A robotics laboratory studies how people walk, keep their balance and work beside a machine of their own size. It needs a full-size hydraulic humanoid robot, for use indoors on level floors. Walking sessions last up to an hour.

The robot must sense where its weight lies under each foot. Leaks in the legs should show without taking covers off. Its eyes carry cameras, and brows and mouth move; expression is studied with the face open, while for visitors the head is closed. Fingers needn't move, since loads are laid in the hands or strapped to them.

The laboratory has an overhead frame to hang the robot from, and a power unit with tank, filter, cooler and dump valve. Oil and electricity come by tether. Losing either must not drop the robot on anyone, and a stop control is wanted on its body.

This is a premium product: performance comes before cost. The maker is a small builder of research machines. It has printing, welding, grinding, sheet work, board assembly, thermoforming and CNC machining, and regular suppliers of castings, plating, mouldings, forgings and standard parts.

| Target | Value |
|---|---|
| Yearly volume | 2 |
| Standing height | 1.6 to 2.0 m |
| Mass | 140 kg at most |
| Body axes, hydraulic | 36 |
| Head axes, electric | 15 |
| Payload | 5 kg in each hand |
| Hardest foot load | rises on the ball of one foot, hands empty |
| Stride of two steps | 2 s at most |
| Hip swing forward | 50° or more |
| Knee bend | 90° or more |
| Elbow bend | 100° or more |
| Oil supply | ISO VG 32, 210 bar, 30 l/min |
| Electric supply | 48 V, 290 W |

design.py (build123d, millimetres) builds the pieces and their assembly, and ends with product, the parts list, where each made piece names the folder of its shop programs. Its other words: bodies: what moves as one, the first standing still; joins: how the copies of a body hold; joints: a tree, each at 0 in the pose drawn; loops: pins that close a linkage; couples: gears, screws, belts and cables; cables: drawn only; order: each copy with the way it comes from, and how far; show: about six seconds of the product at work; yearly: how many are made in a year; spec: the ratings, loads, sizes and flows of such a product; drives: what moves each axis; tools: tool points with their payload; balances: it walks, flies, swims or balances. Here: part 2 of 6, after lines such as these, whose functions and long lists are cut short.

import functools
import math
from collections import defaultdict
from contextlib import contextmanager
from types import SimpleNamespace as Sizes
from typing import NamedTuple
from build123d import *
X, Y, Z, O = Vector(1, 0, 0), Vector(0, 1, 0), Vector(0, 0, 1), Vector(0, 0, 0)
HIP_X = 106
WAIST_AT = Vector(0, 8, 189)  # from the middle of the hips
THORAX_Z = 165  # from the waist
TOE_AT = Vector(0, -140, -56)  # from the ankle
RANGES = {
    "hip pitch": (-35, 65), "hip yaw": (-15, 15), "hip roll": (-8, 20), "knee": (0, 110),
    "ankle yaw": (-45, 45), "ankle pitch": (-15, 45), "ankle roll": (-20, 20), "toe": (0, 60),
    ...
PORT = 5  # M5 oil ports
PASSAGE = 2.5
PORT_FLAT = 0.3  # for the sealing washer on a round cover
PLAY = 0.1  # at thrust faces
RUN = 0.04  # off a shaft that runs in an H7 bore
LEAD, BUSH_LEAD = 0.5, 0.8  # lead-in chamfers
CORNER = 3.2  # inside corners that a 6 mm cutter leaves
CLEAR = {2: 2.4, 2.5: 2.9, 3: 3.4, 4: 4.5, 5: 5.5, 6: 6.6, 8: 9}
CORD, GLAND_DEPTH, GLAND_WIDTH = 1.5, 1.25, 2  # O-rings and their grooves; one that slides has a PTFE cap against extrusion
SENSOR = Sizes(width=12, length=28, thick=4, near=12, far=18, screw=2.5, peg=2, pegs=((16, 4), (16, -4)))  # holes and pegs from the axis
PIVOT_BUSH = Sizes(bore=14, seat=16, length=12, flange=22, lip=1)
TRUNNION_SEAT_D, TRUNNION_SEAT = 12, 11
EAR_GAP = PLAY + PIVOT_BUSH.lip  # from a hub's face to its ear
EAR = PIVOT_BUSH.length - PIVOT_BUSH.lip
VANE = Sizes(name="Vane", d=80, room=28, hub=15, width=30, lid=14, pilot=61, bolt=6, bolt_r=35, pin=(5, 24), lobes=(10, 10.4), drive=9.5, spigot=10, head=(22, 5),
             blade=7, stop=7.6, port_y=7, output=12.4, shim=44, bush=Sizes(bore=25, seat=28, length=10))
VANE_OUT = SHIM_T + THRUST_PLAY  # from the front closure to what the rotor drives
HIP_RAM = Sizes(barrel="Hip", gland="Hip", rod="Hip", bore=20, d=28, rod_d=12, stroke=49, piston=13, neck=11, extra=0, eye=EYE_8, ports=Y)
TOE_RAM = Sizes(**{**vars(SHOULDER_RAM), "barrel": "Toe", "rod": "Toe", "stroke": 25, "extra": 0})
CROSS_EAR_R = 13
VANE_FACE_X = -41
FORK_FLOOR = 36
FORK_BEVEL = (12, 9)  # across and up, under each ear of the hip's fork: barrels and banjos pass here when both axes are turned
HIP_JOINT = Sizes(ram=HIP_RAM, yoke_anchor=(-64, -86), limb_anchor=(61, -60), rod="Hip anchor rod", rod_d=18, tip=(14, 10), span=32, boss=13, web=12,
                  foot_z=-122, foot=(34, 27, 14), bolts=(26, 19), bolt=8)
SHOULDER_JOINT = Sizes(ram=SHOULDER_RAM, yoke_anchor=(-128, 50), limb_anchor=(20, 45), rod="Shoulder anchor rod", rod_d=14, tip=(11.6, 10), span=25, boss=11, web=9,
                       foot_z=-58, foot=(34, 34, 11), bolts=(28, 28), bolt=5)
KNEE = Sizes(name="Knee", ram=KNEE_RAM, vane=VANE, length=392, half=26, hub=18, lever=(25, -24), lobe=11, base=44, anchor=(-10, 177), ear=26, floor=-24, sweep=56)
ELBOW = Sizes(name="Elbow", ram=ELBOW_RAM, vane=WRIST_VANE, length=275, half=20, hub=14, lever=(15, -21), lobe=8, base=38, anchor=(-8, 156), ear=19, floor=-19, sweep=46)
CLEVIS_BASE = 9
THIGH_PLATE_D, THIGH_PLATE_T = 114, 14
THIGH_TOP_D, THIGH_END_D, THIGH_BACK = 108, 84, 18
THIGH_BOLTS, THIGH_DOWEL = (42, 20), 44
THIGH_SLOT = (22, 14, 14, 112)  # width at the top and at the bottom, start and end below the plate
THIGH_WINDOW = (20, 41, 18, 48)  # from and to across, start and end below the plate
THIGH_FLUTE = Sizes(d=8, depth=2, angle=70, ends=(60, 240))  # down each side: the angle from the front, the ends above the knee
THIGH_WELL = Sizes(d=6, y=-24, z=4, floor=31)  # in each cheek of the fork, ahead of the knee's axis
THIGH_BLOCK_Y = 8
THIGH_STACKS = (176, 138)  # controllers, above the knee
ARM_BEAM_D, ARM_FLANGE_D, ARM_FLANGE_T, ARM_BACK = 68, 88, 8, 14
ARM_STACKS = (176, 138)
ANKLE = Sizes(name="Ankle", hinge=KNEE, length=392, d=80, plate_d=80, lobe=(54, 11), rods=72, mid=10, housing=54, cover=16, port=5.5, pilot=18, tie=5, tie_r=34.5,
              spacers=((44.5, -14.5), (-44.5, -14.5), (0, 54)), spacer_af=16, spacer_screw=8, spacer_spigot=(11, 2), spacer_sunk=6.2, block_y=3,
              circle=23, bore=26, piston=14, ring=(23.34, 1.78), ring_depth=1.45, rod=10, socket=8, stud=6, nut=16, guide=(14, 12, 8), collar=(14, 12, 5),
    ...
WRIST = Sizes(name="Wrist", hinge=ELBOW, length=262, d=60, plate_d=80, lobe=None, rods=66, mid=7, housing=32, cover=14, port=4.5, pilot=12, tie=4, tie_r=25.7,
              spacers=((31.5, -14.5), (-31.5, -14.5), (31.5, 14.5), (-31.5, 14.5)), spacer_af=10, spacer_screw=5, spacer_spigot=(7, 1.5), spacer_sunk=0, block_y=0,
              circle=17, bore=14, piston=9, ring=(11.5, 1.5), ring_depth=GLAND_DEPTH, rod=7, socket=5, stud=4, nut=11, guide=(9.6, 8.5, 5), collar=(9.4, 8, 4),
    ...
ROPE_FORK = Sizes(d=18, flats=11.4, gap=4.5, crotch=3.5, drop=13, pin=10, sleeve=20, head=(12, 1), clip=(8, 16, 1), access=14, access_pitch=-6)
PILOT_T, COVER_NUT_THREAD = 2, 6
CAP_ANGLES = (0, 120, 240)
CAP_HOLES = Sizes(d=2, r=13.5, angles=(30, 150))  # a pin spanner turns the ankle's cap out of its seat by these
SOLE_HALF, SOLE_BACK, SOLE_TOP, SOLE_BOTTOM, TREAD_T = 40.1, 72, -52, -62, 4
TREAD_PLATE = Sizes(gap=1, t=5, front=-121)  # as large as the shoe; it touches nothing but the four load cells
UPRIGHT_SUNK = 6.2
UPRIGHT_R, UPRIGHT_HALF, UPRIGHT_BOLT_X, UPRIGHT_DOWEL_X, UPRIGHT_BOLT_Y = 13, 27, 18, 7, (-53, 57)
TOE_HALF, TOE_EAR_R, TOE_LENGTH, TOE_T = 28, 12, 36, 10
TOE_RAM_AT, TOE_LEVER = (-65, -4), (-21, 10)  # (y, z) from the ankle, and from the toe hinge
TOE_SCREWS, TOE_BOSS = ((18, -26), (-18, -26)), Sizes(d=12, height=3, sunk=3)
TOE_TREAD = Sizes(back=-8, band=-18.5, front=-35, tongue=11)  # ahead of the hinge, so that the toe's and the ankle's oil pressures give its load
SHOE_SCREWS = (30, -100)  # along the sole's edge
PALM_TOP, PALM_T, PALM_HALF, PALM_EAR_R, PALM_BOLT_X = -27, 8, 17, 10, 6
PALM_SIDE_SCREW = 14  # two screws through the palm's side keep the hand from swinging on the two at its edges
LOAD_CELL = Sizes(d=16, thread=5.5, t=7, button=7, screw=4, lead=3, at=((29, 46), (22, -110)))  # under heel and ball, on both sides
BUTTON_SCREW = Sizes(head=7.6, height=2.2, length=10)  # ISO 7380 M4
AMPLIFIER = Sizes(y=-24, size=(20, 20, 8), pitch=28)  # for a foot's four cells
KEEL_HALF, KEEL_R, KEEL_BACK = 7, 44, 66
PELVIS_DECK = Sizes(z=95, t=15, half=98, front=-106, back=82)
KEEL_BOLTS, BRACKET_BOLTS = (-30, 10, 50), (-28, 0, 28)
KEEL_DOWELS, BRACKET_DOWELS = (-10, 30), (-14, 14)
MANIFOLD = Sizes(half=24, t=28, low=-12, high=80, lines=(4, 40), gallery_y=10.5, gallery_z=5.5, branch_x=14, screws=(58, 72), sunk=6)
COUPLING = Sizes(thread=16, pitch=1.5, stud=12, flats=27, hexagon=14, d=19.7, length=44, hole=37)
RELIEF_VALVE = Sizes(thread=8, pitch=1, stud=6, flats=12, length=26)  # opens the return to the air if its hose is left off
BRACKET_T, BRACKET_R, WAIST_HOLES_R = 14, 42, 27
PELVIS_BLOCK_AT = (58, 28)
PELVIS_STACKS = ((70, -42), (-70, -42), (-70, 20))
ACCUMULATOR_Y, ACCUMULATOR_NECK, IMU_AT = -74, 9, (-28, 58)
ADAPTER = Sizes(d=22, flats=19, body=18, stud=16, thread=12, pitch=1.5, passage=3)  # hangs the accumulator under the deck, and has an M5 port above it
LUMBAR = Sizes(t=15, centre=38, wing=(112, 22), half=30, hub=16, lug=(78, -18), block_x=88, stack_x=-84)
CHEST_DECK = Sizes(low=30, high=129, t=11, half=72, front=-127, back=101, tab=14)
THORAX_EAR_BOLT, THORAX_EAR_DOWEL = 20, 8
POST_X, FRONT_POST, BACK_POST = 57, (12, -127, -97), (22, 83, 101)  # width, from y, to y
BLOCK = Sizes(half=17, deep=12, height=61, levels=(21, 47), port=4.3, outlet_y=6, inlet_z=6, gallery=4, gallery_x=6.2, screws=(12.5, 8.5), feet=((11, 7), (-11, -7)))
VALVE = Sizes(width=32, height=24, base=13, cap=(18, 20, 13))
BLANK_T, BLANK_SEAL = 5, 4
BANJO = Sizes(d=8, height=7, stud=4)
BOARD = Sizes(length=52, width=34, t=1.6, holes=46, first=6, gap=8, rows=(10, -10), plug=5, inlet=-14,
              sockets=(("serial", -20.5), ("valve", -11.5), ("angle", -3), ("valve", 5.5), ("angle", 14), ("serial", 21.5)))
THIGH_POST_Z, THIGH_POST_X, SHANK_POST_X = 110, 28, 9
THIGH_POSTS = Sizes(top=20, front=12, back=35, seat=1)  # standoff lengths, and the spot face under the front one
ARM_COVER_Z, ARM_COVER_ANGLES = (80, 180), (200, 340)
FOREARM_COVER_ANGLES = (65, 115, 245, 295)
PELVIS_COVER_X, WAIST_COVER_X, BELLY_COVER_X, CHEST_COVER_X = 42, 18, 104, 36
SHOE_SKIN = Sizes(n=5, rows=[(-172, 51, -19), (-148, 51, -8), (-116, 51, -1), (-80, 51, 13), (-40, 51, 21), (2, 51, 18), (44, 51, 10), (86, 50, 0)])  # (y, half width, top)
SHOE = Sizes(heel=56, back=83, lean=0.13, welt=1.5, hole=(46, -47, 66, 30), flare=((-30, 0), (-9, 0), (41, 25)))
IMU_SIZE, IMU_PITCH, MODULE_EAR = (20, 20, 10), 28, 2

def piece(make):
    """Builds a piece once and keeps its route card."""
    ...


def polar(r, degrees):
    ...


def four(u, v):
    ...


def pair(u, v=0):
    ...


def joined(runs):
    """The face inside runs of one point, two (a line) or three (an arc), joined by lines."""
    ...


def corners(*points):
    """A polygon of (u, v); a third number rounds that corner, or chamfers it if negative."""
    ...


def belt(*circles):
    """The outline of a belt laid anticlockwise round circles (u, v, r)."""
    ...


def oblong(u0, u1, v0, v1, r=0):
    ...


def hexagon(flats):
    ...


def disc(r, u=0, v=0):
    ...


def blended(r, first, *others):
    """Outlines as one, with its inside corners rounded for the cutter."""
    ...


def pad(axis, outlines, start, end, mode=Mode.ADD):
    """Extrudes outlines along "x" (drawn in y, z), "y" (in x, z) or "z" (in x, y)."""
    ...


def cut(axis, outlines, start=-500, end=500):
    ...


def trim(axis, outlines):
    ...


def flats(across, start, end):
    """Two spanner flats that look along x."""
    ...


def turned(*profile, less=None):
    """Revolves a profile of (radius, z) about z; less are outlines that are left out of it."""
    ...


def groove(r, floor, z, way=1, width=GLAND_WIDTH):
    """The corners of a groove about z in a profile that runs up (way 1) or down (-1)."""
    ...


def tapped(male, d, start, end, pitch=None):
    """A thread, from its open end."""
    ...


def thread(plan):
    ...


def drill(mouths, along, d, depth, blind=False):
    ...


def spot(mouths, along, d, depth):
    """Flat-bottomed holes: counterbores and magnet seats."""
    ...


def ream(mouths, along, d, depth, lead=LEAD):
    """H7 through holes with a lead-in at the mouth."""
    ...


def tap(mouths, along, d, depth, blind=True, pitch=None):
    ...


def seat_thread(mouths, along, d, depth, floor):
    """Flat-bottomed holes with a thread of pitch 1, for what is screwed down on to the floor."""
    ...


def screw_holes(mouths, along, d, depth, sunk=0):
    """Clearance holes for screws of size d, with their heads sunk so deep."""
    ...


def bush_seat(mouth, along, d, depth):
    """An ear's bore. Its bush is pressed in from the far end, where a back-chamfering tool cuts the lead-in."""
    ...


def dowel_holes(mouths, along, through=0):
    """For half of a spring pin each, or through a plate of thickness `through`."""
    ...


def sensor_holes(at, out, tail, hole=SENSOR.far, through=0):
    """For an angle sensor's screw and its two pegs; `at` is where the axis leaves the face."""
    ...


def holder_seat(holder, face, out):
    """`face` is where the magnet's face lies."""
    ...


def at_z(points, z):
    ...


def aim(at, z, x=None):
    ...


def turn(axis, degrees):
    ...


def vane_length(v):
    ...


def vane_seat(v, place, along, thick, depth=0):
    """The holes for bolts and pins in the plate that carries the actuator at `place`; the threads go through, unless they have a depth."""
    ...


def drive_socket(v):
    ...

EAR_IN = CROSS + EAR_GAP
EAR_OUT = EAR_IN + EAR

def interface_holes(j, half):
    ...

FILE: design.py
@piece
def make_hip_interface():
    """A fork for the cross, a web that passes between the two cylinders, and a foot for the limb."""
    j = HIP_JOINT
    (x, z), (u, v, t), neck, (across, up) = j.limb_anchor, j.foot, -FORK_FLOOR - 9, FORK_BEVEL
    with BuildPart() as interface:
        fork = belt((0, 0, CROSS_EAR_R), (-8, neck, 0), (26, neck, 0))
        web = corners((0, neck + 1), (0, j.foot_z), (u, j.foot_z), (u, j.foot_z + t + 1), (x + j.boss, z - 6, j.boss), (x + j.boss, z + j.boss, j.boss), (24, neck + 1))
        pad("y", fork, -EAR_OUT, EAR_OUT)
        pad("y", blended(6.2, fork, web), -j.web, j.web)
        cut("x", oblong(-EAR_IN, EAR_IN, -FORK_FLOOR, 50, 4.2))
        cut("x", [corners(*[(side * (EAR_OUT - across), neck), (side * EAR_OUT, neck), (side * EAR_OUT, neck + up)][::side]) for side in (1, -1)])
        pad("z", oblong(-u, u, -v, v, 6), j.foot_z, j.foot_z + t)
        interface_holes(j, j.web)
    return interface.part


@piece
def make_shoulder_interface():
    """A closed frame round the cross, with the horn for the cylinders above it and a foot for the arm."""
    j = SHOULDER_JOINT
    (x, z), (u, v, t), horn = j.limb_anchor, j.foot, j.span - 1.5
    with BuildPart() as interface:
        pad("y", blended(20, belt((x, z, j.boss), (0, 0, CROSS_EAR_R), (x, -10, 0)), oblong(-CROSS_EAR_R, x, j.foot_z + t, 0)), -EAR_OUT, EAR_OUT)
        cut("x", [oblong(-EAR_IN, EAR_IN, -FORK_FLOOR - 2, FORK_FLOOR - 1, 4.2),
                  *[oblong(side * horn, side * 50, z - j.ram.eye.head / 2 - 2, 80) for side in (1, -1)]])
        pad("z", oblong(-u, u, -v, v, 6), j.foot_z, j.foot_z + t)
        interface_holes(j, horn)
    return interface.part


# ---------------------------------------------------------------- thigh and upper arm: the beams have their origin at the knee and the elbow

THIGH_TOP = KNEE.length + HIP_JOINT.foot_z - THIGH_PLATE_T
ARM_TOP = ELBOW.length + SHOULDER_JOINT.foot_z


def block_feet(place):
    return [(place * Pos(u, v)).position for u, v in BLOCK.feet]


def stack_feet(place):
    return [(place * Pos(side * BOARD.holes / 2, 0)).position for side in (1, -1)]


def thigh_radius(z):
    return (THIGH_END_D + (THIGH_TOP_D - THIGH_END_D) * z / THIGH_TOP) / 2


def thigh_flute(way, depth=THIGH_FLUTE.depth):
    """The centres of a flute's round ends."""
    f = THIGH_FLUTE
    return [Vector(*polar(thigh_radius(z) + f.d / 2 - depth, way * f.angle - 90), z) for z in f.ends]


THIGH_SEAT = Vector(0, THIGH_POSTS.seat - thigh_radius(THIGH_POST_Z), THIGH_POST_Z)
THIGH_BLOCK = aim((0, THIGH_BLOCK_Y, -THIGH_PLATE_T), -Z, X)


@piece
def make_thigh_plate():
    j, r = HIP_JOINT, THIGH_PLATE_D / 2
    with BuildPart() as plate:
        pad("z", disc(r), -THIGH_PLATE_T, 0)
        cut("z", [oblong(-17, 17, -46, -j.foot[1] - 2, 5), oblong(-26, 26, j.foot[1] + 2, 45, 5)])  # ways for hoses and leads
        screw_holes(at_z(four(*j.bolts), -THIGH_PLATE_T), Z, j.bolt, THIGH_PLATE_T, j.bolt)
        screw_holes(at_z(four(*THIGH_BOLTS), 0), -Z, 6, THIGH_PLATE_T)
        dowel_holes(at_z(pair(j.bolts[0]) + pair(THIGH_DOWEL), 0), -Z, THIGH_PLATE_T)
        screw_holes([foot + Z * THIGH_PLATE_T for foot in block_feet(THIGH_BLOCK)], -Z, 4, THIGH_PLATE_T, 4.5)
        for side in (1, -1):
            tap([(0, side * r, -THIGH_PLATE_T / 2)], Y * -side, 4, 7)
    return plate.part


def beam_end(h, back, stacks):
    """The cylinder's bay and anchor, the fork at the hinge, and their holes; back is the flat that the controllers stand on."""
    (y, z), eye, inner, outer = h.anchor, h.ram.eye, h.half + EAR_GAP, h.half + EAR_GAP + EAR
    bay, fold = h.ram.d / 2 + 2.5, h.sweep + 12
    cut("x", corners((-60, -60), (60, -60), (60, fold), (back, fold), (back, h.sweep), (back - 10, h.sweep - 6, 6.2), (back - 10, h.ear + 6, 6.2),
                     (h.ear, 6, 8), (h.ear, -h.ear, h.ear), (-h.ear + 6, -h.ear, h.ear), (-h.ear - 22, 12), (-60, 12)))
    cut("y", [oblong(side * outer, side * 60, -60, h.ear + 8) for side in (1, -1)])
    cut("y", oblong(-bay, bay, -60, z - h.ram.neck + 4, 6.2), y - bay - 2, 100)
    cut("y", oblong(-inner, inner, -60, h.sweep, 6.2), h.floor, 100)
    cut("y", oblong(-bay, bay, z - 20, z + 22, 6.2), y + eye.seat / 2 + 1, 100)
    cut("y", oblong(-(eye.inner + PLAY) / 2, (eye.inner + PLAY) / 2, z - 20, z + eye.seat / 2 + 8, 3.2), y - eye.seat / 2 - 3.5, 100)
    for side in (1, -1):
        bush_seat(X * side * outer, X * -side, PIVOT_BUSH.seat, EAR)
        sensor_holes(X * side * outer, X * side, Z)
    spot([(55, y, z)], -X, eye.pin + 4, 55 - 2.5 * eye.pin)  # down to the pin's end
    ream([(2.5 * eye.pin, y, z)], -X, eye.pin, 55 + 2.5 * eye.pin)
    tap([foot for height in stacks for foot in stack_feet(aim((0, back, height), Y, X))], -Y, 3, 7)


@piece
def make_thigh_beam(side):
    wide, narrow, start, end = THIGH_SLOT
    with BuildPart() as beam:
        turned((0, -KNEE.ear), (thigh_radius(-KNEE.ear), -KNEE.ear), (THIGH_TOP_D / 2, THIGH_TOP), (0, THIGH_TOP))
        cut("x", corners((THIGH_BACK, 0), (60, 0), (60, THIGH_TOP + 1), (27, THIGH_TOP + 1), (27, THIGH_TOP - 26), (THIGH_BACK, THIGH_TOP - 26)))
        cut("y", oblong(-33, 33, THIGH_TOP - 64, THIGH_TOP + 20, 8.2), -26, 100)  # the valve block's bay
        cut("y", oblong(-21, 21, THIGH_TOP - 64, THIGH_TOP + 20, 8.2), -40, 100)
        cut("y", corners((wide / 2, THIGH_TOP - start, CORNER), (-wide / 2, THIGH_TOP - start, CORNER), (-narrow / 2, THIGH_TOP - end, CORNER),
                         (narrow / 2, THIGH_TOP - end, CORNER)), -60, -34)
        cut("y", oblong(side * THIGH_WINDOW[0], side * THIGH_WINDOW[1], THIGH_TOP - THIGH_WINDOW[2], THIGH_TOP - THIGH_WINDOW[3], 4.2), -60, -22)
        beam_end(KNEE, THIGH_BACK, THIGH_STACKS)
        tap(at_z(four(*THIGH_BOLTS), THIGH_TOP), -Z, 6, 12.5)
        dowel_holes(at_z(pair(THIGH_DOWEL), THIGH_TOP), -Z)
        spot([THIGH_SEAT - Y * 2 * THIGH_POSTS.seat], Y, 10, 2 * THIGH_POSTS.seat)
        tap([THIGH_SEAT], Y, 4, 7)
        tap([(u * THIGH_POST_X, THIGH_BACK, THIGH_POST_Z) for u in (1, -1)], -Y, 4, 7)
        for way in (1, -1):
            spot([(way * THIGH_END_D / 2, THIGH_WELL.y, THIGH_WELL.z)], X * -way, THIGH_WELL.d, THIGH_END_D / 2 - THIGH_WELL.floor)
            low, high = thigh_flute(way)
            with BuildSketch(Plane(low, x_dir=high - low, z_dir=(high - low).cross(X * way))) as flute:
                SlotCenterPoint(((high - low).length / 2, 0), (0, 0), THIGH_FLUTE.d)
                split(bisect_by=Plane.XZ, keep=Keep.BOTTOM)
            revolve(flute.sketch, Axis(low, high - low), mode=Mode.SUBTRACT)
    return beam.part


@piece
def make_arm_beam():
    r, under = ARM_BEAM_D / 2, ARM_TOP - ARM_FLANGE_T
    with BuildPart() as beam:
        turned((0, -ELBOW.ear), (r, -ELBOW.ear), (r, under), (ARM_FLANGE_D / 2, under, -LEAD), (ARM_FLANGE_D / 2, ARM_TOP, -LEAD), (0, ARM_TOP))
        cut("x", oblong(ARM_BACK, 60, 0, under - 6))
        beam_end(ELBOW, ARM_BACK, ARM_STACKS)
        screw_holes(at_z(four(*SHOULDER_JOINT.bolts), ARM_TOP), -Z, SHOULDER_JOINT.bolt, ARM_FLANGE_T)
        dowel_holes(at_z(pair(SHOULDER_JOINT.bolts[0]), ARM_TOP), -Z)
        for angle in ARM_COVER_ANGLES:
            tap([(*polar(r, angle), z) for z in ARM_COVER_Z], -Vector(*polar(1, angle)), 3, 7)
    return beam.part


def twist_place(h):
    """The vane actuator under a knee or elbow clevis; its ports face away from the fold."""
    return aim((0, 0, -h.base - vane_length(h.vane)), -Z, -Y)


@piece
def make_clevis(h):
    (y, z), eye, top = h.lever, h.ram.eye, CLEVIS_BASE - h.base
    gap, floor = (eye.ball + 2 * PLAY) / 2, z - eye.head / 2 - 1
    with BuildPart() as clevis:
        pad("x", belt((0, 0, h.hub), (-h.hub, top, 0), (y + h.lobe, top, 0), (y, z, h.lobe)), -h.half, h.half)
        pad("z", disc(h.vane.d / 2), -h.base, top)
        cut("z", oblong(-gap, gap, -SENSOR.length + 3, 60, CORNER), floor, 60)
        cut("z", oblong(-max(gap, 7), max(gap, 7), -SENSOR.length + 3, 9, CORNER), -h.base, top)  # room for the twist sensor
        for side in (1, -1):
            ream([(side * h.half, 0, 0)], X * -side, TRUNNION_SEAT_D, h.half - gap)
        ream([(h.half, y, z)], -X, eye.pin, 2 * h.half, 0.3)
        vane_seat(h.vane, twist_place(h), Z, CLEVIS_BASE, CLEVIS_BASE + 1)
    return clevis.part


# ---------------------------------------------------------------- shank and forearm

def levels(b):
    """Heights over the ankle or wrist of the undersides of top plate, spacer rods, mid plate, housing and cover."""
    v = b.hinge.vane
    plate = b.length - b.hinge.base - vane_length(v) - VANE_OUT - v.output
    return Sizes(plate=plate, rods=plate - b.rods, mid=plate - b.rods - b.mid, housing=plate - b.rods - b.mid - b.housing,
                 cover=plate - b.rods - b.mid - b.housing - b.cover)


def ties(b):
    return [polar(b.tie_r, 45 + 90 * k) for k in range(4)]


def bores(b):
    return [polar(b.circle, 90 * k) for k in range(4)]


def plate_outline(b):
    """A round plate; the shank's has a lobe for each spacer rod."""
    if not b.lobe:
        return disc(b.plate_d / 2)
    (y, r), ear = b.lobe, b.spacer_af / 2 + 0.8
    lobes = [belt((0, 0, 2 * ear), (*at, ear)) for at in b.spacers[:2]]
    return blended(8.2, disc(b.plate_d / 2), *lobes, belt((0, 0, 2 * r + 8), (12, y - 2, r), (-12, y - 2, r)))


def spacer_seats(b, z, along):
    """The rods' spigots pass the limb's twisting torque."""
    d, length = b.spacer_spigot
    spot(at_z(b.spacers, z), along, d, length + 0.2)


@piece
def make_top_plate(b):
    v = b.hinge.vane
    with BuildPart() as plate:
        pad("z", plate_outline(b), 0, v.output)
        cut("z", drive_socket(v), v.output - v.drive, v.output)
        drill([(0, 0, v.output - v.drive)], -Z, v.spigot + 2.5, v.output - v.drive)
        screw_holes(at_z(b.spacers, v.output), -Z, b.spacer_screw, v.output, b.spacer_sunk)
        spacer_seats(b, 0, Z)
        if b.lobe:
            tap([(0, -b.plate_d / 2, v.output / 2)], Y, 4, 7)
    return plate.part


@piece
def make_spacer_rod(b):
    r, spigot, length = b.spacer_af / math.sqrt(3) + 0.1, (b.spacer_spigot[0] - PLAY) / 2, b.spacer_spigot[1]
    with BuildPart() as rod:
        turned((0, -length), (spigot, -length, -0.3), (spigot, 0), (r, 0), (r, b.rods), (spigot, b.rods), (spigot, b.rods + length, -0.3), (0, b.rods + length))
        trim("z", hexagon(b.spacer_af))
        tap([Z * -length], Z, b.spacer_screw, 2.5 * b.spacer_screw)
        tap([Z * (b.rods + length)], -Z, b.spacer_screw, 2.5 * b.spacer_screw)
    return rod.part


@piece
def make_mid_plate(b):
    with BuildPart() as plate:
        pad("z", plate_outline(b), 0, b.mid)
        ream([O], Z, b.pilot - 4, b.mid)
        screw_holes(at_z(ties(b), b.mid), -Z, b.tie, b.mid)
        screw_holes(at_z(b.spacers, 0), Z, b.spacer_screw, b.mid)
        spacer_seats(b, b.mid, -Z)
        screw_holes(block_feet(Pos(0, b.block_y)), Z, 4, b.mid, 4.2)
        tap(at_z(bores(b), b.mid), -Z, b.stud, b.mid, blind=False)  # for the pistons' stop screws
        if b.lobe:
            tap([(0, -b.plate_d / 2, b.mid / 2)], Y, 4, 7)
            tap([(u * SHANK_POST_X, sum(b.lobe) - 2, b.mid / 2) for u in (1, -1)], -Y, 4, 7)
        else:
            for angle in FOREARM_COVER_ANGLES:
                tap([(*polar(b.plate_d / 2, angle), b.mid / 2)], -Vector(*polar(1, angle)), 3, 5)
    return plate.part


@piece
def make_housing(b):
    r, way, spigot = b.d / 2, b.pilot / 2 - 4, (b.pilot - 4 - RUN) / 2
    with BuildPart() as housing:
        turned((way, PILOT_T + 0.5), (b.pilot / 2 - 2, PILOT_T + 0.5), (b.pilot / 2 - 2, 0, -LEAD), (r, 0, -LEAD), (r, b.housing, -LEAD),
               (spigot, b.housing), (spigot, b.housing + PILOT_T, -LEAD), (way, b.housing + PILOT_T))
        ream(at_z(bores(b), 0), Z, b.bore, b.housing)
        screw_holes(at_z(ties(b), 0), Z, b.tie, b.housing)
        for x, y in bores(b):  # air vents over the pistons
            way_in = -Vector(x, y).normalized()
            drill([Z * (b.housing - 2.5) - way_in * r], way_in, 2, r - b.circle - b.bore / 2 + 1)
    return housing.part


def cover_threads(b):
    return [tapped(False, b.nut, (x, y, 0), (x, y, COVER_NUT_THREAD - 1.5), 1) for x, y in bores(b)]


def nut_thread(b):
    return tapped(True, b.nut, Z * (COVER_NUT_THREAD - 2), O, 1)


@piece
def make_lower_cover(b):
    r, way, spigot, feed = b.d / 2, b.pilot / 2 - 4, (b.pilot - 4 - RUN) / 2, b.circle + b.bore / 2 - 1.2
    with BuildPart() as cover:
        turned((way, 0), (r, 0, -LEAD), (r, b.cover, -LEAD), (spigot, b.cover), (spigot, b.cover + PILOT_T, -LEAD), (way, b.cover + PILOT_T))
        cut("z", [disc(b.bore / 2 + 2.6, x, y) - disc(b.bore / 2 + 0.4, x, y) for x, y in bores(b)], b.cover - GLAND_DEPTH, b.cover)
        cut("z", disc(r + 1) - corners(*four(r - PORT_FLAT, r - PORT_FLAT)), b.cover - b.port - BANJO.d / 2 - 0.5, b.cover)
        spot(at_z(bores(b), 0), Z, b.rod + 2 * GLAND_DEPTH, COVER_NUT_THREAD + GLAND_WIDTH)
        seat_thread(at_z(bores(b), 0), Z, b.nut, COVER_NUT_THREAD - 1.5, COVER_NUT_THREAD)
        ream(at_z(bores(b), 0), Z, b.rod, b.cover, 0)
        screw_holes(at_z(ties(b), 0), Z, b.tie, b.cover)
        for x, y in bores(b):  # oil enters under each piston
            out = Vector(x, y).normalized()
            drill([out * feed + Z * b.cover], -Z, 2, b.port + 0.5, blind=True)
            tap([out * (r - PORT_FLAT) + Z * (b.cover - b.port)], -out, PORT, BANJO.stud + 1.5 - PORT_FLAT)
    return cover.part


@piece
def make_cover_nut(b):
    """Holds the rod's seal in, and guides the rod against the cable's side pull."""
    d, across, length = b.guide
    top = COVER_NUT_THREAD - 2
    with BuildPart() as nut:
        turned((b.rod / 2, -length, -0.3), (d / 2, -length, -0.3), (d / 2, 0), (b.nut / 2, 0, -0.4), (b.nut / 2, top, -0.4),
               (b.nut / 2 - 0.8, top), (b.nut / 2 - 0.8, COVER_NUT_THREAD, -0.3), (b.rod / 2, COVER_NUT_THREAD))
        thread(nut_thread(b))
        flats(across, -length, -1)
    return nut.part


@piece
def make_pull_piston(b):
    r, cord, bore = (b.bore - RUN) / 2, b.ring[1], b.stud / 2 + 0.1
    with BuildPart() as piston:
        turned((b.rod / 2, 0, -LEAD), (r, 0, -LEAD), *groove(r, b.bore / 2 - b.ring_depth, b.piston * 0.6, 1, round(1.35 * cord, 1)),
               (r, b.piston, -LEAD), (bore, b.piston), (bore, b.socket), (b.rod / 2, b.socket))
    return piston.part


def lever(b, axis):
    return b.wheel if axis == "pitch" else b.roll_lever


def pull_stroke(b, axis):
    low, high = RANGES[f"{b.name.lower()} {axis}"]
    return lever(b, axis) * math.radians(high - low)


def rod_shank(b, axis):
    """From the piston to the end of the rod's sealing face."""
    return round(b.cover + b.guide[2] + pull_stroke(b, axis) + 0.5)


def pull_rod_shank(b):
    """The wrist has one kind of rod for both axes."""
    return rod_shank(b, "roll" if b.falls > 1 else "pitch")


def terminal_seat(b):
    """Where the shoulder of a rope's stud terminal is drawn up, under the piston."""
    return pull_rod_shank(b) + b.collar[2] + b.swage[3] - b.swage[1]


def rod_stud(b):
    """The length of the stud that passes through the piston and its nut."""
    return b.piston - b.socket + b.stud + 0.5


def rod_top(b):
    """The profile of the end that is sealed in the piston's socket, and takes its nut."""
    r, stud, top = (b.rod - RUN) / 2, b.stud / 2, b.socket + rod_stud(b)
    thread(tapped(True, b.stud, Z * top, Z * (b.piston - 0.5)))
    return [*groove(r, b.rod / 2 - GLAND_DEPTH, b.socket / 2), (r, b.socket, -LEAD), (stud, b.socket), (stud, top, -LEAD), (0, top)]


@piece
def make_pull_rod(b):
    """One spanner holds its collar while another tightens the piston's nut, or the stud terminal that stands out below."""
    r, shank, (d, across, length) = (b.rod - RUN) / 2, -pull_rod_shank(b), b.collar
    low = shank - length
    with BuildPart() as rod:
        turned((0, low), (d / 2, low, -0.3), (d / 2, shank, -0.3), (r, shank), *rod_top(b))
        flats(across, low, shank)
        spot([Z * low], Z, b.way, -low - terminal_seat(b))
        tap([Z * low], Z, b.stud, -low - terminal_seat(b) + 1.6 * b.stud + 0.4)
    return rod.part

ROPE_PIN_Z = -rod_shank(ANKLE, "pitch") - ROPE_FORK.drop


@piece
def make_pitch_rod():
    """Solid, with a fork for the doubled rope; its pin lies along x."""
    f, r, shank = ROPE_FORK, (ANKLE.rod - RUN) / 2, -rod_shank(ANKLE, "pitch")
    low = ROPE_PIN_Z - f.d / 2
    with BuildPart() as rod:
        turned((0, low), (f.d / 2, low, -2), (f.d / 2, shank - 4), (r, shank), *rod_top(ANKLE))
        flats(f.flats, low, shank)
        cut("y", oblong(-f.gap / 2, f.gap / 2, low - 5, shank - f.crotch, 2.1))
        ream([(f.flats / 2, 0, ROPE_PIN_Z)], -X, f.pin, f.flats, 0.3)
    return rod.part


@piece
def make_rope_pin():
    """From under its head."""
    f, r = ROPE_FORK, (ROPE_FORK.pin - RUN) / 2
    (head, t), (seat, _, clip), grip = f.head, f.clip, f.flats + PLAY
    with BuildPart() as pin:
        turned((0, -grip - clip - 1.6), (r, -grip - clip - 1.6, -0.3), *groove(r, seat / 2, -grip - (clip + PLAY) / 2, 1, clip + PLAY), (r, 0), (head / 2, 0), (head / 2, t, -0.3), (0, t))
    return pin.part


def cap_bolts(b):
    return [polar(b.cap_r, 90 + angle) for angle in CAP_ANGLES]


@piece
def make_fork(b):
    top, inner, (arch_r, arch) = levels(b).cover, b.pitch_arm + PLAY + b.bush.lip, b.arch
    outer, knee, r = inner + b.ear, b.ear_r + 6, b.fork_end / 2
    with BuildPart() as fork:
        turned((inner - 1, -b.ear_r), (r, -b.ear_r), (r, knee), (b.d / 2, top - b.fork_ring), (b.d / 2, top, -LEAD),
               (b.fork_bore / 2, top, -LEAD), (b.fork_bore / 2, knee), (inner - 1, knee))
        cut("x", oblong(-50, 50, -50, knee) - belt((0, 0, b.ear_r), (r + 2, knee + 1, 0), (-r - 2, knee + 1, 0)))
        cut("y", belt((0, arch - arch_r, arch_r), (6 - inner, knee - 8, 6), (-inner, -50, 0), (inner, -50, 0), (inner - 6, knee - 8, 6)))
        cut("y", [oblong(side * outer, side * 50, -50, b.cap_d / 2 + 1) for side in (1, -1)])
        flare = inner + b.ear_r * math.tan(math.radians(RANGES[f"{b.name.lower()} roll"][1]))  # the roll ropes swing out past the ears' rims
        cut("y", corners((-inner, -b.ear_r / 2), (-flare, -1.5 * b.ear_r), (flare, -1.5 * b.ear_r), (inner, -b.ear_r / 2)))
        cut("x", oblong(-b.bush.bore / 2 - 0.3, b.bush.bore / 2 + 0.3, -50, 0))  # the cross's journals enter here
        if b.window:
            for side in (1, -1):
                cut("x", [oblong(u * b.window[0], u * 60, b.window[1], top - b.fork_ring, 4.2) for u in (1, -1)], side * b.window[0], side * 50)
        for side in (1, -1):
            if b.falls > 1:  # the rope's pins go in here, the front one first
                lift = b.wheel * math.radians(abs(RANGES["ankle pitch"][side < 0] - ROPE_FORK.access_pitch))
                drill([(0, side * b.d / 2, levels(b).housing + ROPE_PIN_Z + lift)], Y * -side, ROPE_FORK.access, (b.d - b.fork_bore) / 2 + 2)
            ream([(side * outer, 0, 0)], X * -side, b.cap_pilot, b.ear)
            tap([(side * outer, y, z) for y, z in cap_bolts(b)], X * -side, b.cap_screw, b.ear, blind=False)
        if b.cap_turn:  # room for the tip of the sensor's screw
            drill([(outer, *polar(SENSOR.near, b.cap_turn - 90))], -X, CLEAR[SENSOR.screw], 1.5, blind=True)
        tap(at_z(ties(b), top), -Z, b.tie, b.fork_ring if b.window else b.fork_ring - 0.5, blind=not b.window)
    return fork.part


def cap_flange(b):
    return b.bush.length - b.bush.lip - b.ear


@piece
def make_bearing_cap(b):
    pilot, t, r = (b.cap_pilot - RUN) / 2, cap_flange(b), b.cap_d / 2
    with BuildPart() as cap:
        turned((b.bush.seat / 2, -b.ear, -BUSH_LEAD), (pilot, -b.ear, -LEAD), (pilot, 0), (r, 0), (r, t, -LEAD), (b.bush.seat / 2, t))
        screw_holes(at_z(cap_bolts(b), t), -Z, b.cap_screw, t)
        sensor_holes(Z * t, Z, -Y, SENSOR.near, t)
        if b is ANKLE:
            drill(at_z([polar(CAP_HOLES.r, angle) for angle in CAP_HOLES.angles], t), -Z, CAP_HOLES.d, t)
    return cap.part


def rope_floor(b):
    """The radius that the pitch rope lies on, in the saddle and in the circular plate."""
    return b.wheel - b.cable / 2


def rope_lanes(b):
    """Where the pitch rope's falls lie along the pitch axis."""
    return [(k - (b.falls - 1) / 2) * (b.cable + 0.2) for k in range(b.falls)]


def rope_cove(b):
    return b.cable / 2 + 0.25


def plate_screws(b):
    return [(0, side * b.plate_screw) for side in (1, -1)]


def throat_radius(b, z):
    flare, waist, _ = b.throat
    return b.way / 2 + flare - math.sqrt(flare ** 2 - (z - waist) ** 2)


@piece
def make_cross(b):
    """Pitch journals along x, and roll journals along y. The pitch rope wraps a saddle and passes a slot in each roll arm;
    each roll rope crosses the pitch axis in a flared throat, so that pitching bends it over a large radius and hardly pulls it."""
    a, p, reach, journal, slot = b.arm, b.pitch_arm, b.bush.length - 0.2, disc((b.bush.bore - RUN) / 2), b.groove / 2 + 0.1
    (half, top, flange), floor, arms, mouth = b.saddle, rope_floor(b), dict(zip((-1, 1), b.roll_arms)), b.throat[2]
    start, lane = floor + slot + 0.3, rope_lanes(b)[-1]
    plan = corners(*[point for u, v in four(1, 1) for point in [(u * p, v * b.wide), (u * b.narrow, v * b.wide, 4.2), (u * b.narrow, v * arms[v])][::u * v]])
    with BuildPart() as cross:
        pad("z", plan, -a, a)
        if mouth > a:  # cheeks make room for the throats' flare
            pad("z", blended(CORNER, oblong(-p, p, -b.wide, b.wide), oblong(-half, half, -floor, floor)), a, mouth)
            pad("z", [oblong(side * (half + 0.5), side * p, -b.wide, b.wide) for side in (1, -1)], -mouth, -a)
        pad("z", oblong(-half, half, -floor - flange, floor + flange), a, top)
        cut("z", [disc(throat_radius(b, mouth) + 2, *at) for at in pair(b.roll_lever)], mouth, top)
        pad("x", journal, -p - reach, p + reach - b.holder.proud)
        pad("y", journal, -arms[-1] - reach, arms[1] + reach - b.holder.proud)
        cut("z", [oblong(-lane - slot, lane + slot, side * (start - slot), side * (arms[side] - b.slot_wall), slot) for side in (1, -1)])
        if b.falls == 1:  # the rope's terminals are threaded through here
            drill([(0, side * (floor + flange - 0.1), top) for side in (1, -1)], -Z, b.way, top + a)
        drill(at_z(pair(b.roll_lever), mouth), -Z, b.way - 0.1, 2 * mouth)
        screw_holes(at_z(plate_screws(b), top), -Z, b.cap_screw, top + a)
        drill([Z * top], -Z, b.pin[0], top + a)
        holder_seat(b.holder, X * (p + reach), X)
        holder_seat(b.holder, Y * (arms[1] + reach), Y)
        throat = Plane.XZ * joined([[Vector(0, -mouth)], [Vector(throat_radius(b, z), z) for z in (-mouth, b.throat[1], mouth)], [Vector(0, mouth)]])
        add([Pos(at) * Solid.revolve(throat, 360, Axis.Z) for at in pair(b.roll_lever)], mode=Mode.SUBTRACT)
        with BuildPart(mode=Mode.SUBTRACT):  # the saddle's grooves
            for x in rope_lanes(b):
                revolve(belt((x, floor + b.groove / 2, b.groove / 2), (x, 2 * floor, b.groove / 2)), Axis.X)
            trim("z", oblong(-half, half, -start - 0.5, start + 0.5))
    return cross.part


def ferrule_at(b):
    """How far from the pitch axis the ferrule lies that is pressed on the middle of the pitch rope."""
    return (b.wheel + math.sqrt(b.wheel ** 2 - (b.ferrule[1] / 2) ** 2)) / 2


@piece
def make_circular_plate(b):
    """Each fall of the pitch rope lies in a round groove, and drives it by the ferrule in its notch; its flat, at y = arm, lies under the cross."""
    (half, _, flange), (d, length), floor, cove = b.saddle, b.ferrule, rope_floor(b), rope_cove(b)
    rim, notch = floor + flange, ferrule_at(b) - d / 2
    with BuildPart() as plate:
        turned((0, -half), (rim, -half, -LEAD), (rim, half, -LEAD), (0, half), less=[belt((floor + cove, z, cove), (rim + 1, z, cove)) for z in rope_lanes(b)])
        cut("z", [oblong(-50, 50, -50, b.arm), oblong(-length / 2 - PLAY, length / 2 + PLAY, notch, 50)])
        tap([(x, b.arm, 0) for _, x in plate_screws(b)], Y, b.cap_screw, b.cap_screw + 3)
        drill([Y * b.arm], Y, b.pin[0], notch - b.arm)
    return plate.part


# ---------------------------------------------------------------- foot and palm, from the ankle and the wrist

def upright_span(b, way=1):
    """The inner and outer face of the rear (way 1) or the front upright (-1)."""
    inner = b.roll_arms[way > 0] + PLAY + b.bush.lip
    return inner, inner + b.bush.length - b.bush.lip


def upright_holes(x):
    return [point for y in UPRIGHT_BOLT_Y for point in pair(x, y)]


def ball_seats(b, under, thick):
    """The roll ropes are threaded up through the sole or palm, until their ball ends sit in a drill's point."""
    drill(at_z(pair(b.roll_anchor), under), Z, *b.ball[1:], blind=True)
    drill(at_z(pair(b.roll_anchor), under), Z, b.way, thick)


def ball_height(b):
    """Of a seated ball's centre, over the underside."""
    d, seat, depth = b.ball
    return depth + 0.3 * (seat - b.way) - math.sqrt(d ** 2 - b.way ** 2) / 2


def sole_threads():
    return [tapped(False, LOAD_CELL.d, (x, y, SOLE_BOTTOM), (x, y, SOLE_BOTTOM + LOAD_CELL.thread), 1) for x, y in both_sides(LOAD_CELL.at)]


@piece
def make_sole():
    (_, y, z), gap, thick = TOE_AT, TOE_HALF + EAR_GAP, SOLE_TOP - SOLE_BOTTOM
    with BuildPart() as sole:
        ears = belt((y, z, TOE_EAR_R), (y + 16, SOLE_BOTTOM, 0), (y + 34, SOLE_TOP, 0))
        pad("x", blended(8.2, oblong(y, SOLE_BACK, SOLE_BOTTOM, SOLE_TOP), ears), -SOLE_HALF, SOLE_HALF)
        trim("z", corners((-SOLE_HALF, -200), (SOLE_HALF, -200), (SOLE_HALF, SOLE_BACK, 30), (-SOLE_HALF, SOLE_BACK, 30)))
        cut("z", oblong(-gap, gap, -200, y + TOE_EAR_R + 4, 4.2))
        cut("z", oblong(-gap, gap, -200, y + 44, 4.2), SOLE_TOP, 0)
        screw_holes(at_z(upright_holes(UPRIGHT_BOLT_X), SOLE_BOTTOM), Z, 6, thick, UPRIGHT_SUNK)
        dowel_holes(at_z(upright_holes(UPRIGHT_DOWEL_X), SOLE_TOP), -Z, thick)
        ball_seats(ANKLE, SOLE_BOTTOM, thick)
        seat_thread(at_z(both_sides(LOAD_CELL.at), SOLE_BOTTOM), Z, LOAD_CELL.d, LOAD_CELL.thread, LOAD_CELL.t)
        drill(at_z(both_sides(LOAD_CELL.at), SOLE_BOTTOM + LOAD_CELL.t), Z, LOAD_CELL.lead, thick - LOAD_CELL.t)
        tap(at_z(pair(AMPLIFIER.pitch / 2, AMPLIFIER.y), SOLE_TOP), -Z, 3, 7)
        for side in (1, -1):
            bush_seat((side * SOLE_HALF, y, z), X * -side, PIVOT_BUSH.seat, EAR)
            tap([(side * SOLE_HALF, u, (SOLE_TOP + SOLE_BOTTOM) / 2) for u in SHOE_SCREWS], X * -side, 3, 7)
        sensor_holes((SOLE_HALF, y, z), X, Y)
    return sole.part


def shoe_plan(grow, wide):
    """The shoe from above: a round heel between two flanks."""
    centre = SHOE.back - SHOE.heel
    return (oblong(-wide, wide, -200, centre) + disc(SHOE.heel + grow, 0, centre)) & oblong(-wide, wide, -200, 200)


def tread_outline():
    """It reaches to the edge of the shoe's welt all round. The roll ropes are changed through its two holes."""
    half = SHOE_SKIN.rows[0][1] + SHOE.welt
    outline = shoe_plan(SHOE.welt, half) & oblong(-half, half, TREAD_PLATE.front, 200, 6)
    return outline - [disc(ANKLE.ball[1] / 2 + 1, *at) for at in pair(ANKLE.roll_anchor)]


@piece
def make_tread_plate():
    with BuildPart() as plate:
        pad("z", tread_outline(), 0, TREAD_PLATE.t)
        screw_holes(at_z(both_sides(LOAD_CELL.at), 0), Z, LOAD_CELL.screw, TREAD_PLATE.t)
    return plate.part


@piece
def make_tread():
    with BuildPart() as tread:
        pad("z", tread_outline(), 0, TREAD_T)
        cut("z", [disc(BUTTON_SCREW.head / 2 + 0.7, *at) for at in both_sides(LOAD_CELL.at)])
    return tread.part


def toe_tread_outline(grow=0):
    """A band across the toe, and a tongue between the cap's two screws."""
    t = TOE_TREAD
    half = [(t.tongue + grow, t.front - grow, 3), (t.tongue + grow, t.band - grow, 3), (TOE_HALF + grow, t.band - grow, 2), (TOE_HALF + grow, t.back + grow, 2)]
    return corners(*half, *[(-x, *rest) for x, *rest in half[::-1]])


@piece
def make_toe_tread():
    with BuildPart() as tread:
        pad("z", toe_tread_outline(), 0, TREAD_T)
    return tread.part


def upright_front():
    return belt((0, 0, UPRIGHT_R), (-UPRIGHT_HALF, SOLE_TOP + 16, 0), (-UPRIGHT_HALF, SOLE_TOP, 0), (UPRIGHT_HALF, SOLE_TOP, 0), (UPRIGHT_HALF, SOLE_TOP + 16, 0))


@piece
def make_heel_upright():
    inner, outer = upright_span(ANKLE)
    with BuildPart() as upright:
        pad("x", corners((inner - 5, SOLE_TOP), (outer, SOLE_TOP), (outer, 20), (inner, 20), (inner, -24), (inner - 5, SOLE_TOP + 16)), -UPRIGHT_HALF, UPRIGHT_HALF)
        trim("y", upright_front())
        ream([(0, inner, 0)], Y, ANKLE.bush.seat, outer - inner, BUSH_LEAD)
        tap(at_z(pair(UPRIGHT_BOLT_X, UPRIGHT_BOLT_Y[1]), SOLE_TOP), Z, 6, 12.5)
        dowel_holes(at_z(pair(UPRIGHT_DOWEL_X, UPRIGHT_BOLT_Y[1]), SOLE_TOP), Z)
        sensor_holes(Y * outer, Y, -Z)
    return upright.part


@piece
def make_front_upright():
    (inner, outer), (y, z), gap = upright_span(ANKLE, -1), TOE_RAM_AT, (TOE_RAM.eye.inner + 2 * PLAY) / 2
    with BuildPart() as upright:
        pad("x", corners((-inner, SOLE_TOP), (-inner, 20), (-outer, 20), (-outer, z + 12, 6.2), (y - 7, z + 5, 6), (y - 7, z - 6, 6), (y + 3, z - 16, 6.2),
                         (y + 1, SOLE_TOP + 19, 6.2), (-92, SOLE_TOP + 7), (-92, SOLE_TOP)), -UPRIGHT_HALF, UPRIGHT_HALF)
        trim("y", upright_front())
        cut("y", oblong(-gap, gap, z - 15, 30, 3.05), -100, -outer - 0.5)
        ream([(0, -inner, 0)], -Y, ANKLE.bush.seat, 40, BUSH_LEAD)
        ream([(20, y, z)], -X, TOE_RAM.eye.pin, 40, 0)
        tap(at_z(pair(UPRIGHT_BOLT_X, UPRIGHT_BOLT_Y[0]), SOLE_TOP), Z, 6, 12.5)
        dowel_holes(at_z(pair(UPRIGHT_DOWEL_X, UPRIGHT_BOLT_Y[0]), SOLE_TOP), Z)
    return upright.part


@piece
def make_toe():
    (y, z), eye = TOE_LEVER, TOE_RAM.eye
    gap, top = (eye.ball + 2 * PLAY) / 2, TOE_T - TOE_EAR_R
    with BuildPart() as toe:
        pad("z", corners((-TOE_HALF, 0), (-TOE_HALF, -TOE_LENGTH, 10), (TOE_HALF, -TOE_LENGTH, 10), (TOE_HALF, 0)), -TOE_EAR_R, top)
        pad("x", blended(5.2, disc(TOE_EAR_R), oblong(-22, 0, -TOE_EAR_R, top)), -TOE_HALF, TOE_HALF)
        pad("x", belt((y, z, 7), (y - 7, top, 0), (0, 0, TOE_EAR_R)), -12, 12)
        cut("z", oblong(-gap, gap, -50, 50), top, 50)
        for side in (1, -1):
            ream([(side * TOE_HALF, 0, 0)], X * -side, TRUNNION_SEAT_D, TOE_HALF)
        ream([(12, y, z)], -X, eye.pin, 24, 0.3)
        spot(at_z(TOE_SCREWS, -TOE_EAR_R), Z, TOE_BOSS.d + 0.5, TOE_BOSS.height)  # for the cap's bosses
        tap(at_z(TOE_SCREWS, TOE_BOSS.height - TOE_EAR_R), Z, 3, TOE_T - TOE_BOSS.height, blind=False)
    return toe.part


@piece
def make_palm():
    inner, outer = upright_span(WRIST)
    with BuildPart() as palm:
        pad("z", corners(*[(u, v, -6) for u, v in four(PALM_HALF, outer)]), PALM_TOP - PALM_T, PALM_TOP)
        screw_holes(at_z(four(PALM_BOLT_X, (inner + outer) / 2), PALM_TOP - PALM_T), Z, 3, PALM_T)
        ball_seats(WRIST, PALM_TOP - PALM_T, PALM_T)
        for side in (1, -1):
            tap([(0, side * outer, PALM_TOP - PALM_T / 2)], Y * -side, 3, 7)
            tap([(side * PALM_HALF, u * PALM_SIDE_SCREW, PALM_TOP - PALM_T / 2) for u in (1, -1)], X * -side, 3, 7)
    return palm.part


@piece
def make_palm_upright():
    inner, outer = upright_span(WRIST)
    with BuildPart() as upright:
        pad("y", belt((0, 0, PALM_EAR_R), (-PALM_EAR_R, PALM_TOP, 0), (PALM_EAR_R, PALM_TOP, 0)), inner, outer)
        ream([(0, inner, 0)], Y, WRIST.bush.seat, outer - inner, BUSH_LEAD)
        tap([(side * PALM_BOLT_X, (inner + outer) / 2, PALM_TOP) for side in (1, -1)], Z, 3, 9)
        sensor_holes(Y * outer, Y, -Z, SENSOR.near)
    return upright.part


# ---------------------------------------------------------------- valve blocks

def stations():
    """The four valve faces of a block: (side, level)."""
    return [(side, level) for side in (-1, 1) for level in BLOCK.levels]


def outlet(station, way):
    """The A (way 1) or B (way -1) port of a station, on the block's +x or -x face."""
    side, level = station
    return Vector(way * BLOCK.half, side * BLOCK.outlet_y, level + side * way * BLOCK.port)


def valve_face(station):
    """A valve's frame. On every face pressure lies toward its +x and +y, and return opposite."""
    side, level = station
    return aim((0, side * BLOCK.deep, level), Y * side, X)


def diagonal(u, v):
    return [(u, v), (-u, -v)]


@piece
def make_valve_block():
    b = BLOCK
    with BuildPart() as block:
        pad("z", oblong(-b.half, b.half, -b.deep, b.deep), 0, b.height)
        for way in (1, -1):  # pressure on +x, return on -x: a gallery with a port on top and one at the side
            tap([(way * b.gallery_x, 0, b.height)], -Z, PORT, 6)
            drill([(way * b.gallery_x, 0, b.height)], -Z, b.gallery, b.height - b.inlet_z + 1, blind=True)
            tap([(way * b.half, 0, b.inlet_z), *[outlet(station, way) for station in stations()]], X * -way, PORT, 5)
            drill([(way * b.half, 0, b.inlet_z)], X * -way, b.gallery, b.half - b.gallery_x + 1, blind=True)
            drill([outlet(station, way) for station in stations()], X * -way, 3, b.half - b.port + 1, blind=True)
        for station in stations():
            supply, work, bolts = ([(valve_face(station) * Pos(point)).position for point in diagonal(*first)] for first in ((b.port, b.port), (b.port, -b.port), b.screws))
            drill(supply, Y * -station[0], PASSAGE, b.deep + 1.5, blind=True)
            drill(work, Y * -station[0], PASSAGE, b.deep - b.outlet_y + 0.5, blind=True)
            tap(bolts, Y * -station[0], 3, 6.5)
        tap(at_z(b.feet, 0), Z, 4, 7.5)
    return block.part


@piece
def make_blanking_plate():
    with BuildPart() as plate:
        pad("z", oblong(-VALVE.width / 2, VALVE.width / 2, -VALVE.height / 2, VALVE.height / 2, 2), 0, BLANK_T)
        screw_holes(at_z(diagonal(*BLOCK.screws), BLANK_T), -Z, 3, BLANK_T)
        spot(at_z(diagonal(BLOCK.port, BLOCK.port), 0), Z, BLANK_SEAL + 2 * CORD, GLAND_DEPTH - 0.05)
    return plate.part


# ---------------------------------------------------------------- pelvis, lumbar link and chest frame

def joint_stator(span, sense, ports):
    """The vane actuator in a hip, waist or shoulder joint's frame, clocked to the middle of its range."""
    return turn(X * sense, sum(span) / 2) * aim((VANE_FACE_X, 0, 0), X, ports)


def hip_place(side):
    return Pos(side * HIP_X, 0, 0) * turn(Z, 90 - 90 * side)


WAIST_PLACE = Pos(WAIST_AT) * aim(O, -Z, Y)  # upside down, with its rotor pointing back
BRACKET_Y = WAIST_AT.Y + VANE_FACE_X - vane_length(VANE)
DECK_TOP = PELVIS_DECK.z + PELVIS_DECK.t
PELVIS_BLOCK = Pos(*PELVIS_BLOCK_AT, DECK_TOP)
PELVIS_STACK_PLACES = [aim((x, y, DECK_TOP), Z, Y) for x, y in PELVIS_STACKS]


@piece
def make_keel():
    with BuildPart() as keel:
        pad("x", belt((0, 0, KEEL_R), (KEEL_BACK, 30, 0), (KEEL_BACK, PELVIS_DECK.z, 0), (-KEEL_R, PELVIS_DECK.z, 0)), -KEEL_HALF, KEEL_HALF)
        cut("x", disc(24) + belt((0, 0, 8), (*polar(58, 90 - sum(RANGES["hip pitch"]) / 2), 8)))  # room for the two pitch sensors and their leads
        for side in (1, -1):
            vane_seat(VANE, hip_place(side) * joint_stator(RANGES["hip pitch"], -side, Z), X * -side, 2 * KEEL_HALF)
        tap([(0, KEEL_BACK, z) for z in MANIFOLD.screws], -Y, 5, 10)
        tap([(0, y, PELVIS_DECK.z) for y in KEEL_BOLTS], -Z, 8, 17)
        dowel_holes([(0, y, PELVIS_DECK.z) for y in KEEL_DOWELS], -Z)
    return keel.part


def manifold_port(way, side, level):
    """A port of the pressure (way 1) or return line (-1), on the upper (level 1) or lower gallery (-1)."""
    return Vector(side * MANIFOLD.half, KEEL_BACK + MANIFOLD.gallery_y, MANIFOLD.lines[way < 0] + level * MANIFOLD.gallery_z)


ACCUMULATOR_PORT = Vector(MANIFOLD.branch_x, KEEL_BACK, manifold_port(1, 1, 1).Z)
RELIEF_PORT = Vector(-MANIFOLD.branch_x, KEEL_BACK, manifold_port(-1, 1, 1).Z)


@piece
def make_manifold():
    """Takes the tether's two couplings, and shares each line among both legs, the pelvis and the lumbar link."""
    m, c = MANIFOLD, COUPLING
    with BuildPart() as manifold:
        pad("y", oblong(-m.half, m.half, m.low, m.high, 3), KEEL_BACK, KEEL_BACK + m.t)
        mouths = [(0, KEEL_BACK + m.t, z) for z in m.lines]
        tap(mouths, -Y, c.thread, c.stud + 0.5, pitch=c.pitch)
        drill(mouths, -Y, c.thread - 2, m.t - m.gallery_y + 2.5, blind=True)
        for side in (1, -1):
            outlets = [manifold_port(way, side, level) for way in (1, -1) for level in (1, -1)]
            tap(outlets, X * -side, PORT, 6)
            drill(outlets, X * -side, BLOCK.gallery, m.half, blind=True)
        tap([ACCUMULATOR_PORT], Y, PORT, 6)
        tap([RELIEF_PORT], Y, RELIEF_VALVE.thread, RELIEF_VALVE.stud + 0.5, pitch=RELIEF_VALVE.pitch)
        drill([ACCUMULATOR_PORT, RELIEF_PORT], Y, BLOCK.gallery, m.gallery_y, blind=True)
        screw_holes([(0, KEEL_BACK + m.t, z) for z in m.screws], -Y, 5, m.t, m.sunk)
    return manifold.part


@piece
def make_pelvis_deck():
    d = PELVIS_DECK
    with BuildPart() as deck:
        pad("z", corners((-d.half, d.back, 45), (-d.half, -76, 14), (-50, d.front, 14), (50, d.front, 14), (d.half, -76, 14), (d.half, d.back, 45)), d.z, DECK_TOP)
        cut("z", [oblong(side * 14, side * 42, -40, 36, 8.2) for side in (1, -1)])  # ways for hoses and leads
        screw_holes([(0, y, DECK_TOP) for y in KEEL_BOLTS], -Z, 8, d.t)
        dowel_holes([*[(0, y, DECK_TOP) for y in KEEL_DOWELS], *[(x, BRACKET_Y - BRACKET_T / 2, DECK_TOP) for x in BRACKET_DOWELS]], -Z, d.t)
        screw_holes([(x, BRACKET_Y - BRACKET_T / 2, d.z) for x in BRACKET_BOLTS], Z, 8, d.t, 8.5)
        screw_holes([foot - Z * d.t for foot in block_feet(PELVIS_BLOCK)], Z, 4, d.t, 5)
        tap([(0, ACCUMULATOR_Y, d.z)], Z, ADAPTER.thread, d.t, blind=False, pitch=ADAPTER.pitch)
        tap([foot for place in PELVIS_STACK_PLACES for foot in stack_feet(place)], -Z, 3, 7)
        tap([(IMU_AT[0] + side * IMU_PITCH / 2, IMU_AT[1], DECK_TOP) for side in (1, -1)], -Z, 3, 7)
        tap([(side * PELVIS_COVER_X, d.front, d.z + d.t / 2) for side in (1, -1)], Y, 4, 8)
        tap([(side * x, d.back, d.z + d.t / 2) for side in (1, -1) for x in (PELVIS_COVER_X, WAIST_COVER_X)], -Y, 4, 8)
    return deck.part


def adapter_thread():
    return tapped(True, ADAPTER.thread, Z * ADAPTER.stud, Z * 2 * ADAPTER.pitch, ADAPTER.pitch)


@piece
def make_accumulator_adapter():
    """From the shoulder that bears under the deck. The accumulator seals on its lower face, and the hose's fitting on its upper one."""
    a, r, relief = ADAPTER, ADAPTER.thread / 2, 2 * ADAPTER.pitch
    with BuildPart() as adapter:
        turned((0, -a.body), (a.d / 2, -a.body, -LEAD), (a.d / 2, 0, -LEAD), (r - 1.1, 0), (r - 1.1, relief), (r, relief), (r, a.stud, -1), (0, a.stud))
        thread(adapter_thread())
        flats(a.flats, 5 - a.body, 0)
        tap([Z * -a.body], Z, a.thread, ACCUMULATOR_NECK + 1, pitch=a.pitch)
        tap([Z * a.stud], -Z, PORT, BANJO.stud + 2)
        drill([Z * a.stud], -Z, a.passage, a.stud + 4, blind=True)
    return adapter.part


def waist_holes():
    return [(x, WAIST_AT.Z + z) for x, z in (polar(WAIST_HOLES_R, 90 * k) for k in range(4))]


@piece
def make_waist_bracket():
    with BuildPart() as bracket:
        pad("y", belt((0, WAIST_AT.Z, BRACKET_R), (-BRACKET_R, DECK_TOP, 0), (BRACKET_R, DECK_TOP, 0)), BRACKET_Y - BRACKET_T, BRACKET_Y)
        cut("y", oblong(-9, 9, WAIST_AT.Z - 23.5, WAIST_AT.Z + 9, 4.2), BRACKET_Y - 8, BRACKET_Y)  # room for the roll sensor
        cut("y", oblong(-4, 16, WAIST_AT.Z - 52, WAIST_AT.Z - 10, 4.2), BRACKET_Y - 5, BRACKET_Y)  # and for its lead
        vane_seat(VANE, WAIST_PLACE * joint_stator(RANGES["waist roll"], 1, Z), -Y, BRACKET_T)
        dowel_holes([(x, BRACKET_Y - BRACKET_T / 2, DECK_TOP) for x in BRACKET_DOWELS], Z)
        tap([(x, BRACKET_Y - BRACKET_T / 2, DECK_TOP) for x in BRACKET_BOLTS], Z, 8, 16)
        tap([(x, BRACKET_Y - BRACKET_T, z) for x, z in waist_holes()], Y, 4, 6)
    return bracket.part


LUMBAR_Z = -HIP_JOINT.foot_z
LUMBAR_BLOCK = aim((LUMBAR.block_x, 0, LUMBAR_Z), -Z, X)
LUMBAR_STACK = aim((LUMBAR.stack_x, 0, LUMBAR_Z), -Z, X)


@piece
def make_lumbar_plate():
    p, top = LUMBAR, LUMBAR_Z + LUMBAR.t
    (wing, deep), y, z, gap = p.wing, p.lug[0], THORAX_Z + p.lug[1], (HIP_RAM.eye.ball + 2 * PLAY) / 2
    half = [(p.centre, -p.centre, 6), (p.centre, -deep, 6.2), (wing, -deep, 4), (wing, deep, 4), (p.centre, deep, 6.2),
            (p.centre, p.centre, 6), (16, p.centre + 14, 6.2), (16, y + 10)]
    with BuildPart() as plate:
        pad("z", corners(*half, *[(-point[0], *point[1:]) for point in half[::-1]]), LUMBAR_Z, top)
        pad("x", belt((0, THORAX_Z, p.hub), (-p.hub, top, 0), (p.hub, top, 0)), -p.half, p.half)
        pad("x", belt((y, z, 10), (y - 10, top, 0), (y + 10, top, 0)), -16, 16)
        cut("z", oblong(-gap, gap, y - 24, 200, 4.2), z - HIP_RAM.eye.head / 2 - 1, 300)
        screw_holes(at_z(four(*HIP_JOINT.bolts[::-1]), top), -Z, 8, p.t, 8.5)
        dowel_holes([(0, side * HIP_JOINT.bolts[0], LUMBAR_Z) for side in (1, -1)], Z, p.t)
        screw_holes([foot + Z * p.t for foot in block_feet(LUMBAR_BLOCK)], -Z, 4, p.t, 5)
        tap(stack_feet(LUMBAR_STACK), Z, 3, 7)
        ream([(16, y, z)], -X, HIP_RAM.eye.pin, 32, 0.3)
        for side in (1, -1):
            ream([(side * p.half, 0, THORAX_Z)], X * -side, TRUNNION_SEAT_D, p.half)
            tap([(u * BELLY_COVER_X, side * deep, LUMBAR_Z + p.t / 2) for u in (1, -1)], Y * -side, 4, 8)
    return plate.part


@piece
def make_thorax_ear():
    """Its inner face lies at x = 0."""
    with BuildPart() as ear:
        pad("x", belt((0, 0, LUMBAR.hub), (THORAX_EAR_BOLT + 9, CHEST_DECK.low - 16, 0), (THORAX_EAR_BOLT + 9, CHEST_DECK.low, 0),
                      (-THORAX_EAR_BOLT - 9, CHEST_DECK.low, 0), (-THORAX_EAR_BOLT - 9, CHEST_DECK.low - 16, 0)), 0, EAR)
        ream([O], X, PIVOT_BUSH.seat, EAR, BUSH_LEAD)
        tap([(EAR / 2, side * THORAX_EAR_BOLT, CHEST_DECK.low) for side in (1, -1)], -Z, 6, 13)
        dowel_holes([(EAR / 2, side * THORAX_EAR_DOWEL, CHEST_DECK.low) for side in (1, -1)], -Z)
        sensor_holes(X * EAR, X, Z)
    return ear.part


POST_DOWELS = pair(POST_X, sum(FRONT_POST[1:]) / 2)

EAR_DOWELS = four(LUMBAR.half + EAR_GAP + EAR / 2, THORAX_EAR_DOWEL)
